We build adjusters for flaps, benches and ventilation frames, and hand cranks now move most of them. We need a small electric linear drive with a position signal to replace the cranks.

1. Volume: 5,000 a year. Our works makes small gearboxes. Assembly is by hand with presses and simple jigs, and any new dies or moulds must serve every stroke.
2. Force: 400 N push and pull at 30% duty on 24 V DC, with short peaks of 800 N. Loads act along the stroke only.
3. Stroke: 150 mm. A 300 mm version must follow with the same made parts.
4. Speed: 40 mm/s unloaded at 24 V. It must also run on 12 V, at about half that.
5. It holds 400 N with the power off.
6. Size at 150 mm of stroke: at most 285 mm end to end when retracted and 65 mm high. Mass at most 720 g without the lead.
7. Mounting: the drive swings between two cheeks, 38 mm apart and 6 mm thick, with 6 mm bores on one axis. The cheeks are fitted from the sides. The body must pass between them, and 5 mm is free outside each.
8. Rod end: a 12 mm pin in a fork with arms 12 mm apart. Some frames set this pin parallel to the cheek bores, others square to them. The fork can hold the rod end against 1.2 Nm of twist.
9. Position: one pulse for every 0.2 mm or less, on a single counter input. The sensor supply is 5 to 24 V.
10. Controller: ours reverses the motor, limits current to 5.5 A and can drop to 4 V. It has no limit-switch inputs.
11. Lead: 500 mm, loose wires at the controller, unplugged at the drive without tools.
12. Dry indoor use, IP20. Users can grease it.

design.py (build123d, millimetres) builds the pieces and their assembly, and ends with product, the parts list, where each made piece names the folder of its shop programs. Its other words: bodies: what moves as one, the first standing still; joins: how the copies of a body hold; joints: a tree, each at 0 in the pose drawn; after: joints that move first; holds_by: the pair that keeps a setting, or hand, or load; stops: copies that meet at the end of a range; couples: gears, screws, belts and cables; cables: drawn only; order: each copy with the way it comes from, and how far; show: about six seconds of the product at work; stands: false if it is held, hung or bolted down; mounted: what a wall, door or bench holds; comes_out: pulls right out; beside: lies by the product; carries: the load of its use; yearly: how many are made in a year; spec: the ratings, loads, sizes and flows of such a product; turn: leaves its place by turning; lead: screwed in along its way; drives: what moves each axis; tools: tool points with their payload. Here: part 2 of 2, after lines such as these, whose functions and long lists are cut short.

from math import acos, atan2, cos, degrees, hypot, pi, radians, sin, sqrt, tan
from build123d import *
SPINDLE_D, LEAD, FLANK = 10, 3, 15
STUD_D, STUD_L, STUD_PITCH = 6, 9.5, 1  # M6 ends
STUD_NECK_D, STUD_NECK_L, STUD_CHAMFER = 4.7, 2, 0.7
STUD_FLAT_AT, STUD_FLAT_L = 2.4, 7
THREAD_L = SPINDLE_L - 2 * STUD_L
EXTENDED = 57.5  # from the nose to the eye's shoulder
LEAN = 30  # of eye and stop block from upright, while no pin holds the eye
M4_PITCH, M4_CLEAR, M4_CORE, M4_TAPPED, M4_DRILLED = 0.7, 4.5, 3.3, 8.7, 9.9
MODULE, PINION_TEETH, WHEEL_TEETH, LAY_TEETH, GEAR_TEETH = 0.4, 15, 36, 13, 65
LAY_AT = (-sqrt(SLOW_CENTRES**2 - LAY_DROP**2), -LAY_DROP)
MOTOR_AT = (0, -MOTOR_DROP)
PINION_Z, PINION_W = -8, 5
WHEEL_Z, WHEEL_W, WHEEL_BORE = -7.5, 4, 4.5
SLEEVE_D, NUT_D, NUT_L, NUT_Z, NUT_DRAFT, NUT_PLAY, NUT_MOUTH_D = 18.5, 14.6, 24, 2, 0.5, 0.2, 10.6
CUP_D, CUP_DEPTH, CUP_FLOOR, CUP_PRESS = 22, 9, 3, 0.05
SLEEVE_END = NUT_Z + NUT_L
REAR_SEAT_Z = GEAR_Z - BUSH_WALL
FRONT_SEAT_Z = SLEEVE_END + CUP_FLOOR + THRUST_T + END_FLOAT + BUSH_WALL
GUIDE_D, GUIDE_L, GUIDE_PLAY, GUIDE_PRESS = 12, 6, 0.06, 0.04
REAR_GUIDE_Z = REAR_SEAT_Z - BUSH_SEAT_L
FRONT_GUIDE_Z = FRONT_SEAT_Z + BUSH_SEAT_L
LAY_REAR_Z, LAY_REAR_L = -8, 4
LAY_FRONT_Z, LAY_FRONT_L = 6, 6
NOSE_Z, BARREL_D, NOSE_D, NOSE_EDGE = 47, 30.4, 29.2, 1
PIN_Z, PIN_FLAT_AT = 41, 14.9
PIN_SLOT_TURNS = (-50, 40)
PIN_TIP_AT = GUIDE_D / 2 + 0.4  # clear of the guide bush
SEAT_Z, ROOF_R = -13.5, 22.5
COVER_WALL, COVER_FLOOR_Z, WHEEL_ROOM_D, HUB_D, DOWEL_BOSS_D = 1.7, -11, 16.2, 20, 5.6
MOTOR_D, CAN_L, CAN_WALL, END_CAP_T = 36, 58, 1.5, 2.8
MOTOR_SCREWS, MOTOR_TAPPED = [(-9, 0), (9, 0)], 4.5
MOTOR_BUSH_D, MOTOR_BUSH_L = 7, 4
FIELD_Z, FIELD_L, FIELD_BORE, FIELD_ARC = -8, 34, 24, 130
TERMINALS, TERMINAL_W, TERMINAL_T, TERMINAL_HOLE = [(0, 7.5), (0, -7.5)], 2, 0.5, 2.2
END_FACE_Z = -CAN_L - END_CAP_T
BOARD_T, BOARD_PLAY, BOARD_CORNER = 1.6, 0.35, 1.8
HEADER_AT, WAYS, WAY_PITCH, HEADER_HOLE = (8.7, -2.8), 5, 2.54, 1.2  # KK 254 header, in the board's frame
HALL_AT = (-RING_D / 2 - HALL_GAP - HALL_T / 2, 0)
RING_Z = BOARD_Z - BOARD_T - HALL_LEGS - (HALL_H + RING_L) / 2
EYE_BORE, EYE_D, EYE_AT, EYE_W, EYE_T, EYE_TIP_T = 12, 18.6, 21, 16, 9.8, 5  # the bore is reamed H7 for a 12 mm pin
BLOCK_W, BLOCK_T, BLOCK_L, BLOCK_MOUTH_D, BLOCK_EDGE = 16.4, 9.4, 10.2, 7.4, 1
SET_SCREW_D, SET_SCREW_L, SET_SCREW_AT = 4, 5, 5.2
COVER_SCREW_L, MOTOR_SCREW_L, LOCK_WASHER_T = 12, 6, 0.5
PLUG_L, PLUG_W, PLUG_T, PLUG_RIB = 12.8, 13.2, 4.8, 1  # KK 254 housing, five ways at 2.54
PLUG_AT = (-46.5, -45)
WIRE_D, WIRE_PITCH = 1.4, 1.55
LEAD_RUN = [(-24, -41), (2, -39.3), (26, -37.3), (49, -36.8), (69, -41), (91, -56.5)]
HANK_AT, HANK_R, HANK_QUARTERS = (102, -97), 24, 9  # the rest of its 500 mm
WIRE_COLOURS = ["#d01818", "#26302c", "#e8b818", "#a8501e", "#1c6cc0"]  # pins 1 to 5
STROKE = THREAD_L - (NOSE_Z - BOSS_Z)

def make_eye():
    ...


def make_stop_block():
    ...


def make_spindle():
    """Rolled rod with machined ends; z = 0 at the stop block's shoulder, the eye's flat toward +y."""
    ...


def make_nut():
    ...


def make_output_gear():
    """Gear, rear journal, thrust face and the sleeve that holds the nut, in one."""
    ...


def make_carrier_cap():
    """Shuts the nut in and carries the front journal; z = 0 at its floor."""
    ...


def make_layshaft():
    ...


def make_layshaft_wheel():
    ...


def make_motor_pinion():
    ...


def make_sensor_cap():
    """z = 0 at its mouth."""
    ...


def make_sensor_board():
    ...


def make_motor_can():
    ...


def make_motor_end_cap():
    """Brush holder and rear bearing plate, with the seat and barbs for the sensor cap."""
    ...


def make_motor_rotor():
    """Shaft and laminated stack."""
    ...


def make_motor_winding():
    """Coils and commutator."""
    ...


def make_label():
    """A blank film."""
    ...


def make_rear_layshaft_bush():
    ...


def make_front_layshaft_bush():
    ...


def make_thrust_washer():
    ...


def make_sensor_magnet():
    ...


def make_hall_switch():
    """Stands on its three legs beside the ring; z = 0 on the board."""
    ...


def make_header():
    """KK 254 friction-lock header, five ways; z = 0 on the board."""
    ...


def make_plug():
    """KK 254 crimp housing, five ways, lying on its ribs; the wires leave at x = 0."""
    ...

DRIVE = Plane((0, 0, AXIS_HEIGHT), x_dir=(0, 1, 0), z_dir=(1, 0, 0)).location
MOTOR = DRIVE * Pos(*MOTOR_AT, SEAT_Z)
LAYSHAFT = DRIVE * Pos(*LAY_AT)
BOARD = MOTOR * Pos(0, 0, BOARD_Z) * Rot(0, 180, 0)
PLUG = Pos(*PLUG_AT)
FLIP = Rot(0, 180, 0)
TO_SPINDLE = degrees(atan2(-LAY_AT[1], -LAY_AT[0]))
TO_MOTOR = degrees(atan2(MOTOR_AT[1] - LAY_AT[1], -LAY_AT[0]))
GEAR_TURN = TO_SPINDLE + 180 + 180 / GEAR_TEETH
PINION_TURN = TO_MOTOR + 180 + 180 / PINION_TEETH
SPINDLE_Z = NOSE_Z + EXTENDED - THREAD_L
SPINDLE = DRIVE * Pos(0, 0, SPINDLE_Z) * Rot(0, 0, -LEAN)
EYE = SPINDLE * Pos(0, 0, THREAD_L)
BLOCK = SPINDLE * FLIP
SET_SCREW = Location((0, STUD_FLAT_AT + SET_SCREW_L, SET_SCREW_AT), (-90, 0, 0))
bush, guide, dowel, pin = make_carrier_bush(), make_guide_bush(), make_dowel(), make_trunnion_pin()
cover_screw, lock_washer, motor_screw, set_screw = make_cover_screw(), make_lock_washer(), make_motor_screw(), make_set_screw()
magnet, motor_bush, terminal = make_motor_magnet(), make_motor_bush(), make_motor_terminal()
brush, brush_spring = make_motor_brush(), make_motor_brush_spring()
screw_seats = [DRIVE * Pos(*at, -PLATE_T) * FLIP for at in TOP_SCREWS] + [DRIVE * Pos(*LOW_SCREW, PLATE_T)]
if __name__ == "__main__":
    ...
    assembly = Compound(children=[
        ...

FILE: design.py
        *[place * Pos(0, 0, LOCK_WASHER_T) * cover_screw for place in screw_seats],  # Cover screw
        *[DRIVE * Location((0, 0, PIN_Z), (0, turn, 0)) * Pos(0, 0, PIN_TIP_AT) * Rot(0, 0, slot) * pin for turn, slot in zip((-90, 90), PIN_SLOT_TURNS)],  # Trunnion pin
        DRIVE * Pos(0, 0, REAR_SEAT_Z) * bush,  # Carrier bush-1
        DRIVE * Pos(0, 0, FRONT_SEAT_Z) * FLIP * bush,  # Carrier bush-2
        *[DRIVE * Pos(0, 0, z) * guide for z in (REAR_GUIDE_Z - GUIDE_L, FRONT_GUIDE_Z)],  # Guide bush
        LAYSHAFT * Pos(0, 0, LAY_REAR_Z - LAY_REAR_L) * make_rear_layshaft_bush(),  # Rear layshaft bush-1
        LAYSHAFT * Pos(0, 0, LAY_FRONT_Z) * make_front_layshaft_bush(),  # Front layshaft bush-1
        DRIVE * Rot(0, 0, GEAR_TURN) * make_output_gear(),  # Output gear-1
        DRIVE * Pos(0, 0, NUT_Z) * Rot(0, 0, GEAR_TURN) * make_nut(),  # Nut-1
        DRIVE * Pos(0, 0, SLEEVE_END) * make_carrier_cap(),  # Carrier cap-1
        DRIVE * Pos(0, 0, SLEEVE_END + CUP_FLOOR) * make_thrust_washer(),  # Thrust washer-1
        LAYSHAFT * Rot(0, 0, TO_SPINDLE) * make_layshaft(),  # Layshaft-1
        LAYSHAFT * Pos(0, 0, WHEEL_Z) * Rot(0, 0, TO_MOTOR) * make_layshaft_wheel(),  # Layshaft wheel-1
        MOTOR * Pos(0, 0, PINION_Z - SEAT_Z) * Rot(0, 0, PINION_TURN) * make_motor_pinion(),  # Motor pinion-1
        SPINDLE * make_spindle(),  # Spindle-1
        EYE * make_eye(),  # Eye-1
        BLOCK * make_stop_block(),  # Stop block-1
        *[place * SET_SCREW * set_screw for place in (EYE, BLOCK)],  # Set screw
        MOTOR * make_motor_can(),  # Motor can-1
        MOTOR * make_motor_end_cap(),  # Motor end cap-1
        *[MOTOR * Rot(0, 0, turn - FIELD_ARC / 2) * magnet for turn in (90, 270)],  # Motor magnet
        *[MOTOR * Pos(0, 0, z) * motor_bush for z in (0, -CAN_L - MOTOR_BUSH_L / 2)],  # Motor bush
        *[MOTOR * Rot(0, 0, turn) * brush for turn in (90, 270)],  # Motor brush
        *[MOTOR * Rot(0, 0, turn) * brush_spring for turn in (90, 270)],  # Motor brush spring
        *[MOTOR * Pos(*at) * terminal for at in TERMINALS],  # Motor terminal
        MOTOR * make_motor_rotor(),  # Motor rotor-1
        MOTOR * make_motor_winding(),  # Motor winding-1
        *[MOTOR * Pos(*at, COVER_FLOOR_Z - SEAT_Z) * motor_screw for at in MOTOR_SCREWS],  # Motor screw
        MOTOR * make_label(),  # Label-1
        BOARD * make_sensor_board(),  # Sensor board-1
        BOARD * Pos(*HEADER_AT, BOARD_T) * make_header(),  # Header-1
        BOARD * Pos(*HALL_AT, BOARD_T) * make_hall_switch(),  # Hall switch-1
        MOTOR * Pos(0, 0, RING_Z) * make_sensor_magnet(),  # Sensor magnet-1
        MOTOR * Pos(0, 0, END_FACE_Z) * make_sensor_cap(),  # Sensor cap-1
        PLUG * make_plug(),  # Plug-1
    ])


def on_axis(at, z):
    """A point of the product, from its place across the spindle and its z."""
    return list((DRIVE * Pos(*at, z)).position)


def wire(way):
    """One wire of the lead: out of the plug, along the floor and into a hank."""
    side = way - (WAYS - 1) / 2
    points = [Vector(PLUG_AT[0] - 2, PLUG_AT[1] + side * WAY_PITCH, PLUG_RIB + PLUG_T / 2)]
    headings = [Vector(1, 0, 0)]
    run = [Vector(*PLUG_AT), *(Vector(*at) for at in LEAD_RUN), Vector(*HANK_AT) + Vector(HANK_R, 0).rotate(Axis.Z, 45)]
    for before, here, after in zip(run, run[1:], run[2:]):
        heading = ((after - here).normalized() + (here - before).normalized()).normalized()
        points.append(here + heading.rotate(Axis.Z, 90) * side * WIRE_PITCH + Vector(0, 0, WIRE_D))
        headings.append(heading)
    for k in range(HANK_QUARTERS + 1):
        outward = Vector(1, 0, 0).rotate(Axis.Z, 45 - 90 * k)
        points.append(Vector(*HANK_AT, WIRE_D * (1 + 0.3 * k)) + outward * (HANK_R + side * WIRE_PITCH))
        headings.append(outward.rotate(Axis.Z, -90))
    return {"d": WIRE_D, "finish": WIRE_COLOURS[way] + " plastic", "through": [["frame", list(p), list(h)] for p, h in zip(points, headings)]}


def copies(name, count):
    return [f"{name}-{k + 1}" for k in range(count)]


def motor_part(material, finish, grams):
    return {"bought": "brushed DC motor 36 x 61, 24 V, 3.7 A, 77 mNm, 9900 rpm idle, shaft at both ends", "material": material, "finish": finish, "grams": grams}


def thread(d, pitch, start, end, male=False):
    return {"male": male, "d": d, "pitch": pitch, "from": list(start), "to": list(end)}


FRONT, REAR, TOP = [1, 0, 0], [-1, 0, 0], [0, 0, 1]
SCREW_WAY = [0, sin(radians(LEAN)), cos(radians(LEAN))]  # out of either fitting
PINNED = LEAN - 90  # turn at which the host's pin holds the eye, with the stop block flat to the motor
FULL_OUT = STROKE - EXTENDED
SPINDLE_THREADS = [
    thread(SPINDLE_D, LEAD, (0, 0, 0), (0, 0, THREAD_L), male=True),
    thread(STUD_D, STUD_PITCH, (0, 0, -STUD_L), (0, 0, -STUD_NECK_L), male=True),
    thread(STUD_D, STUD_PITCH, (0, 0, THREAD_L + STUD_NECK_L), (0, 0, THREAD_L + STUD_L), male=True),
]
MOTOR_FIXED = ["Motor can-1", "Motor end cap-1", *[c for name in ("magnet", "bush", "brush", "brush spring", "terminal") for c in copies("Motor " + name, 2)]]
MOTOR_MOVING = ["Motor rotor-1", "Motor winding-1"]

product = {
    "name": "Linear spindle drive with Hall sensor",
    "yearly": 5000,
    "pieces": {
        "Gear housing": {"folder": "gear_housing", "material": "aluminium A380", "finish": "#8e8d8b cast aluminium"},
        "Gear cover": {"folder": "gear_cover", "material": "aluminium A380", "finish": "#8e8d8b cast aluminium"},
        "Eye": {"folder": "eye", "material": "zinc", "finish": "#8e8d8b cast zinc"},
        "Stop block": {"folder": "stop_block", "material": "zinc", "finish": "#8e8d8b cast zinc"},
        "Nut": {"folder": "nut", "material": "acetal (POM)", "finish": "white plastic", "threads": [thread(SPINDLE_D, LEAD, (0, 0, 0), (0, 0, NUT_L - NUT_PLAY))]},
        "Output gear": {"folder": "output_gear", "material": "alloy steel 42CrMo4", "finish": "steel"},
        "Carrier cap": {"folder": "carrier_cap", "material": "steel C45", "finish": "steel"},
        "Layshaft": {"folder": "layshaft", "material": "case-hardening steel 16MnCr5", "finish": "steel"},
        "Layshaft wheel": {"folder": "layshaft_wheel", "material": "alloy steel 42CrMo4", "finish": "steel"},
        "Motor pinion": {"folder": "motor_pinion", "material": "alloy steel 42CrMo4", "finish": "steel"},
        "Trunnion pin": {"folder": "trunnion_pin", "material": "alloy steel 42CrMo4", "finish": "zinc steel"},
        "Sensor cap": {"folder": "sensor_cap", "material": "PA6", "finish": "black plastic"},
        "Sensor board": {"folder": "sensor_board", "material": "FR4", "finish": "green"},
        "Spindle": {"bought": "rolled trapezoidal lead screw Tr10x3 x 233, DIN 103, ends machined M6", "material": "stainless steel 303", "finish": "stainless steel",
                    "grams": 95, "threads": SPINDLE_THREADS},
        "Motor can": {**motor_part("steel", "zinc steel", 87), "threads": [thread(3, 0.5, (*at, 0), (*at, -MOTOR_TAPPED)) for at in MOTOR_SCREWS]},
        "Motor end cap": motor_part("PBT-GF30", "black plastic", 7),
        "Motor magnet": motor_part("ferrite", "dark grey", 24),
        "Motor bush": motor_part("sintered bronze", "bronze", 0.8),
        "Motor brush": motor_part("copper-graphite", "dark grey", 0.4),
        "Motor brush spring": motor_part("spring steel", "steel", 0.1),
        "Motor terminal": motor_part("brass", "brass", 0.1),
        "Motor rotor": motor_part("steel", "steel", 62),
        "Motor winding": motor_part("copper", "copper", 45),
        "Sensor magnet": {"bought": "four-pole encoder ring magnet 8 x 3.2 x 5, radial", "material": "bonded NdFeB", "finish": "dark grey", "grams": 1.3},
        "Hall switch": {"bought": "Hall switch A1101, SIP-3, 3.8 to 24 V", "material": "epoxy", "finish": "black plastic", "grams": 0.1},
        "Header": {"bought": "friction-lock pin header KK 254, 5 ways, 4 A", "material": "PA66", "finish": "white plastic", "grams": 0.7},
        "Plug": {"bought": "crimp plug KK 254, 5 ways, 4 A, with 500 mm lead", "material": "PA66", "finish": "white plastic", "grams": 1.2},
        "Label": {"bought": "self-adhesive label, blank", "material": "PET film", "finish": "white plastic", "grams": 0.2},
        "Rear layshaft bush": {"bought": "sintered bronze bush 3 x 6 x 4", "material": "sintered bronze SINT-A50, oil-soaked", "finish": "bronze", "grams": 0.56},
        "Front layshaft bush": {"bought": "sintered bronze bush 3 x 6 x 6", "material": "sintered bronze SINT-A50, oil-soaked", "finish": "bronze", "grams": 0.84},
        "Carrier bush": {"bought": "flanged composite bush 12 x 14 x 7, flange 20", "material": "mild steel strip with sintered bronze and PTFE lining", "finish": "tin-plated steel", "grams": 3.35},
        "Guide bush": {"bought": "solid plastic plain bush 10 x 12 x 6", "material": "PA66 with solid lubricant", "finish": "dark grey plastic", "grams": 0.3},
        "Thrust washer": {"bought": "thrust washer 12 x 20 x 0.5, hardened and polished", "material": "hardened steel", "finish": "steel", "grams": 0.78},
        "Dowel": {"bought": "ISO2338 3x8"},
        "Cover screw": {"bought": "ISO7045 M4x12", "finish": "zinc steel"},
        "Motor screw": {"bought": "ISO7045 M3x6", "finish": "zinc steel"},
        "Set screw": {"bought": "ISO4026 M4x5", "finish": "zinc steel"},
        "Lock washer": {"bought": "serrated lock washer M4, DIN 6798 A", "material": "spring steel", "finish": "zinc steel", "grams": 0.15},
    },
    "bodies": {
        "frame": ["Gear housing-1", "Gear cover-1"],
        "spindle": ["Spindle-1", "Eye-1", "Set screw-1"],
        "stop block": ["Stop block-1"],
        "block screw": ["Set screw-2"],
        "carrier": ["Output gear-1", "Nut-1", "Carrier cap-1", "Thrust washer-1"],  # steel grips steel better than PTFE, so the washer turns with the cap
        "layshaft": ["Layshaft-1", "Layshaft wheel-1"],
        "rotor": [*MOTOR_MOVING, "Motor pinion-1", "Sensor magnet-1"],
    },
    "joins": [
        ["Carrier bush-1", "Gear cover-1", "press"],
        ["Carrier bush-2", "Gear housing-1", "press"],
        ["Guide bush-1", "Gear cover-1", "press"],
        ["Guide bush-2", "Gear housing-1", "press"],
        ["Rear layshaft bush-1", "Gear cover-1", "press"],
        ["Front layshaft bush-1", "Gear housing-1", "press"],
        *[[dowel, "Gear cover-1", "press"] for dowel in copies("Dowel", 2)],
        ["Carrier cap-1", "Output gear-1", "press"],
        ["Layshaft wheel-1", "Layshaft-1", "press"],
        ["Motor pinion-1", "Motor rotor-1", "press"],
        ["Sensor magnet-1", "Motor rotor-1", "glue"],
        *[[pin, "Gear housing-1", "glue"] for pin in copies("Trunnion pin", 2)],  # threadlocker
        *[[screw, "Motor can-1", "glue"] for screw in copies("Motor screw", 2)],  # threadlocker
        *[[part, "Eye-1", "glue"] for part in ("Spindle-1", "Set screw-1")],  # threadlocker; the block's screw gets its own at installation
        *[["Sensor board-1", part, "solder"] for part in ("Header-1", "Hall switch-1", *copies("Motor terminal", 2))],
        ["Sensor cap-1", "Motor end cap-1", "snap"],
        ["Label-1", "Motor can-1", "glue"],
    ],
    "joints": [
        {"name": "stroke", "type": "turn-slide", "on": "frame", "moves": "spindle", "at": on_axis((0, 0), 0), "axis": FRONT,
         "range": {"slide": [-EXTENDED, FULL_OUT], "turn": [-180, 180]}, "after": {"stroke.turn": PINNED}},
        # The block comes off for a change of spindle, and locks only on one of its two flats.
        {"name": "stop block", "type": "screw", "pitch": STUD_PITCH, "on": "spindle", "moves": "stop block", "at": on_axis((0, 0), SPINDLE_Z), "axis": FRONT,
         "range": [-360 * STUD_L / STUD_PITCH, 0], "comes_out": True, "holds_by": ["Set screw-2", "Spindle-1"], "after": {"block screw": 360}},
        {"name": "block screw", "type": "screw", "pitch": M4_PITCH, "on": "stop block", "moves": "block screw", "at": on_axis((0, 0), SPINDLE_Z - SET_SCREW_AT), "axis": SCREW_WAY,
         "range": [0, 360 * (BLOCK_W / 2 - STUD_FLAT_AT) / M4_PITCH], "comes_out": True},
        {"name": "nut", "type": "hinge", "on": "frame", "moves": "carrier", "at": on_axis((0, 0), 0), "axis": FRONT},
        {"name": "layshaft", "type": "hinge", "on": "frame", "moves": "layshaft", "at": on_axis(LAY_AT, 0), "axis": FRONT},
        {"name": "motor", "type": "hinge", "on": "frame", "moves": "rotor", "at": on_axis(MOTOR_AT, SEAT_Z), "axis": FRONT},
    ],
    "couples": [
        {"follows": "nut", "drive": "stroke.slide", "ratio": -360 / LEAD, "between": ["Nut-1", "Spindle-1"]},
        {"follows": "layshaft", "drive": "nut", "ratio": -GEAR_TEETH / LAY_TEETH, "between": ["Layshaft-1", "Output gear-1"]},
        {"follows": "motor", "drive": "layshaft", "ratio": -WHEEL_TEETH / PINION_TEETH, "between": ["Motor pinion-1", "Layshaft wheel-1"]},
    ],
    "stops": [
        {"joint": "stroke.slide", "at": -EXTENDED, "between": ["Eye-1", "Gear housing-1"]},
        {"joint": "stroke.slide", "at": FULL_OUT, "between": ["Stop block-1", "Gear cover-1"]},
    ],
    # 400 N at 30% duty takes 50 to 58 of the motor's 77 mNm; the idle speed at 24 V gives 41.25 mm/s, less drag. By estimate thread and thrust face together hold the load without a brake; this is to be tested, also when shaken.
    "drives": [{"joint": "stroke.slide", "by": ["Motor can-1", "Motor rotor-1"], "rated": 400, "peak": 800, "speed": 40}],
    "tools": [{"on": "Eye-1", "at": on_axis((0, 0), NOSE_Z + EXTENDED + EYE_AT), "payload_kg": 40}],  # along the spindle only; the host takes side loads
    # Motor rail: 12 to 24 V, nominally 3.7 A at 30% duty (2 A rms); red and black wire, pins 1 and 2, board, motor terminals.
    # Greased (thread friction 0.10 to 0.15), 400 N takes 2.5 to 2.9 A and 800 N 4.6 to 5.4 A. The board bears the host's limit of 5.5 A;
    # the 4 A contacts bear it for seconds only. The host's H-bridge has that limit and the fuse, and its stop button cuts this rail.
    # The end stops are not for running into: the host ends each stroke by pulse count, and homes against one at 4 V (about 0.77 kN).
    # Sensor rail: 5 to 24 V, 15 mA, from the host; brown and blue wire, pins 4 and 5, to the Hall switch.
    # Hall output: 8 pulses a millimetre, pin 3 and the yellow wire, to the host's counter.
    "cables": [wire(way) for way in range(WAYS)],  # in use the plug sits on the header, through the cap's window
    "order": [
        {"put": ["Gear cover-1"]},
        {"put": ["Guide bush-1", "Rear layshaft bush-1", *copies("Dowel", 2)], "from": FRONT, "travel": 20},
        {"group": "motor", "steps": [
            {"put": [*MOTOR_FIXED, *MOTOR_MOVING]},
            {"put": ["Motor pinion-1"], "from": FRONT, "travel": 15},
            {"put": ["Sensor magnet-1"], "from": REAR, "travel": 20},
            {"group": "sensor", "steps": [
                {"put": ["Sensor board-1"]},
                {"put": ["Hall switch-1", "Header-1"], "from": REAR, "travel": 20},
            ]},
            {"put": ["@sensor"], "from": REAR, "travel": 20},
            {"put": ["Sensor cap-1"], "from": REAR, "travel": 30},
        ]},
        {"put": ["@motor"], "from": REAR, "travel": 25},
        {"put": copies("Motor screw", 2), "from": FRONT, "travel": 25},
        {"group": "first stage", "steps": [
            {"put": ["Layshaft-1"]},
            {"put": ["Layshaft wheel-1"], "from": REAR, "travel": 15},
        ]},
        {"put": ["@first stage"], "from": FRONT, "travel": 25},
        {"put": ["Carrier bush-1"], "from": FRONT, "travel": 20},  # its flange reaches over the layshaft wheel
        {"group": "nut carrier", "steps": [
            {"put": ["Output gear-1"]},
            {"put": ["Nut-1"], "from": FRONT, "travel": 30},
            {"put": ["Carrier cap-1"], "from": FRONT, "travel": 20},
            {"put": ["Thrust washer-1"], "from": FRONT, "travel": 15},
        ]},
        {"put": ["@nut carrier"], "from": FRONT, "travel": 30},  # teeth, bushes and nut greased
        {"group": "housing", "steps": [
            {"put": ["Gear housing-1"]},
            {"put": ["Guide bush-2", "Front layshaft bush-1"], "from": REAR, "travel": 45},
            {"put": ["Carrier bush-2"], "from": REAR, "travel": 45},
        ]},
        {"put": ["@housing"], "from": FRONT, "travel": 45},
        {"put": ["Lock washer-1", "Lock washer-2"], "from": REAR, "travel": 20},
        {"put": ["Cover screw-1", "Cover screw-2"], "from": REAR, "travel": 25},
        {"put": ["Lock washer-3"], "from": FRONT, "travel": 20},
        {"put": ["Cover screw-3"], "from": FRONT, "travel": 25},
        {"put": ["Trunnion pin-1"], "from": [0, -1, 0], "travel": 15},
        {"put": ["Trunnion pin-2"], "from": [0, 1, 0], "travel": 15},
        {"put": ["Spindle-1"], "from": FRONT, "travel": NOSE_Z - SPINDLE_Z + STUD_L + 2, "lead": LEAD, "at": on_axis((0, 0), 0)},
        {"put": ["Eye-1"], "from": FRONT, "travel": 15},
        {"put": ["Stop block-1"], "from": REAR, "travel": 15},
        {"put": copies("Set screw", 2), "from": SCREW_WAY, "travel": 10},
        {"put": ["Label-1"], "from": [0, -1, 0], "travel": 15},
        {"put": ["Plug-1"], "from": TOP, "travel": 15},
    ],
    "show": [
        {"move": {"stroke.turn": PINNED}, "seconds": 0.6},
        {"move": {"stroke.slide": FULL_OUT}, "seconds": 2.3, "steady": True},
        {"move": {"stroke.slide": -EXTENDED}, "seconds": 3.8, "steady": True},
    ],
    "stands": False,
    "mounted": copies("Trunnion pin", 2),  # the drive swings on them in the host's bearings
    "beside": ["Plug-1"],
    "carries": [{"on": ["Eye-1"], "newtons": 800, "way": way} for way in (REAR, FRONT)],
    "spec": {
        "grams": 640,
        "volts": 24,
        "watts": 89,
        "ip": 20,
        "work": [{"drive": "motor", "by": "motor", "out": "stroke.slide", "travel": STROKE, "newtons": 400, "rated": 77}],
    },
}
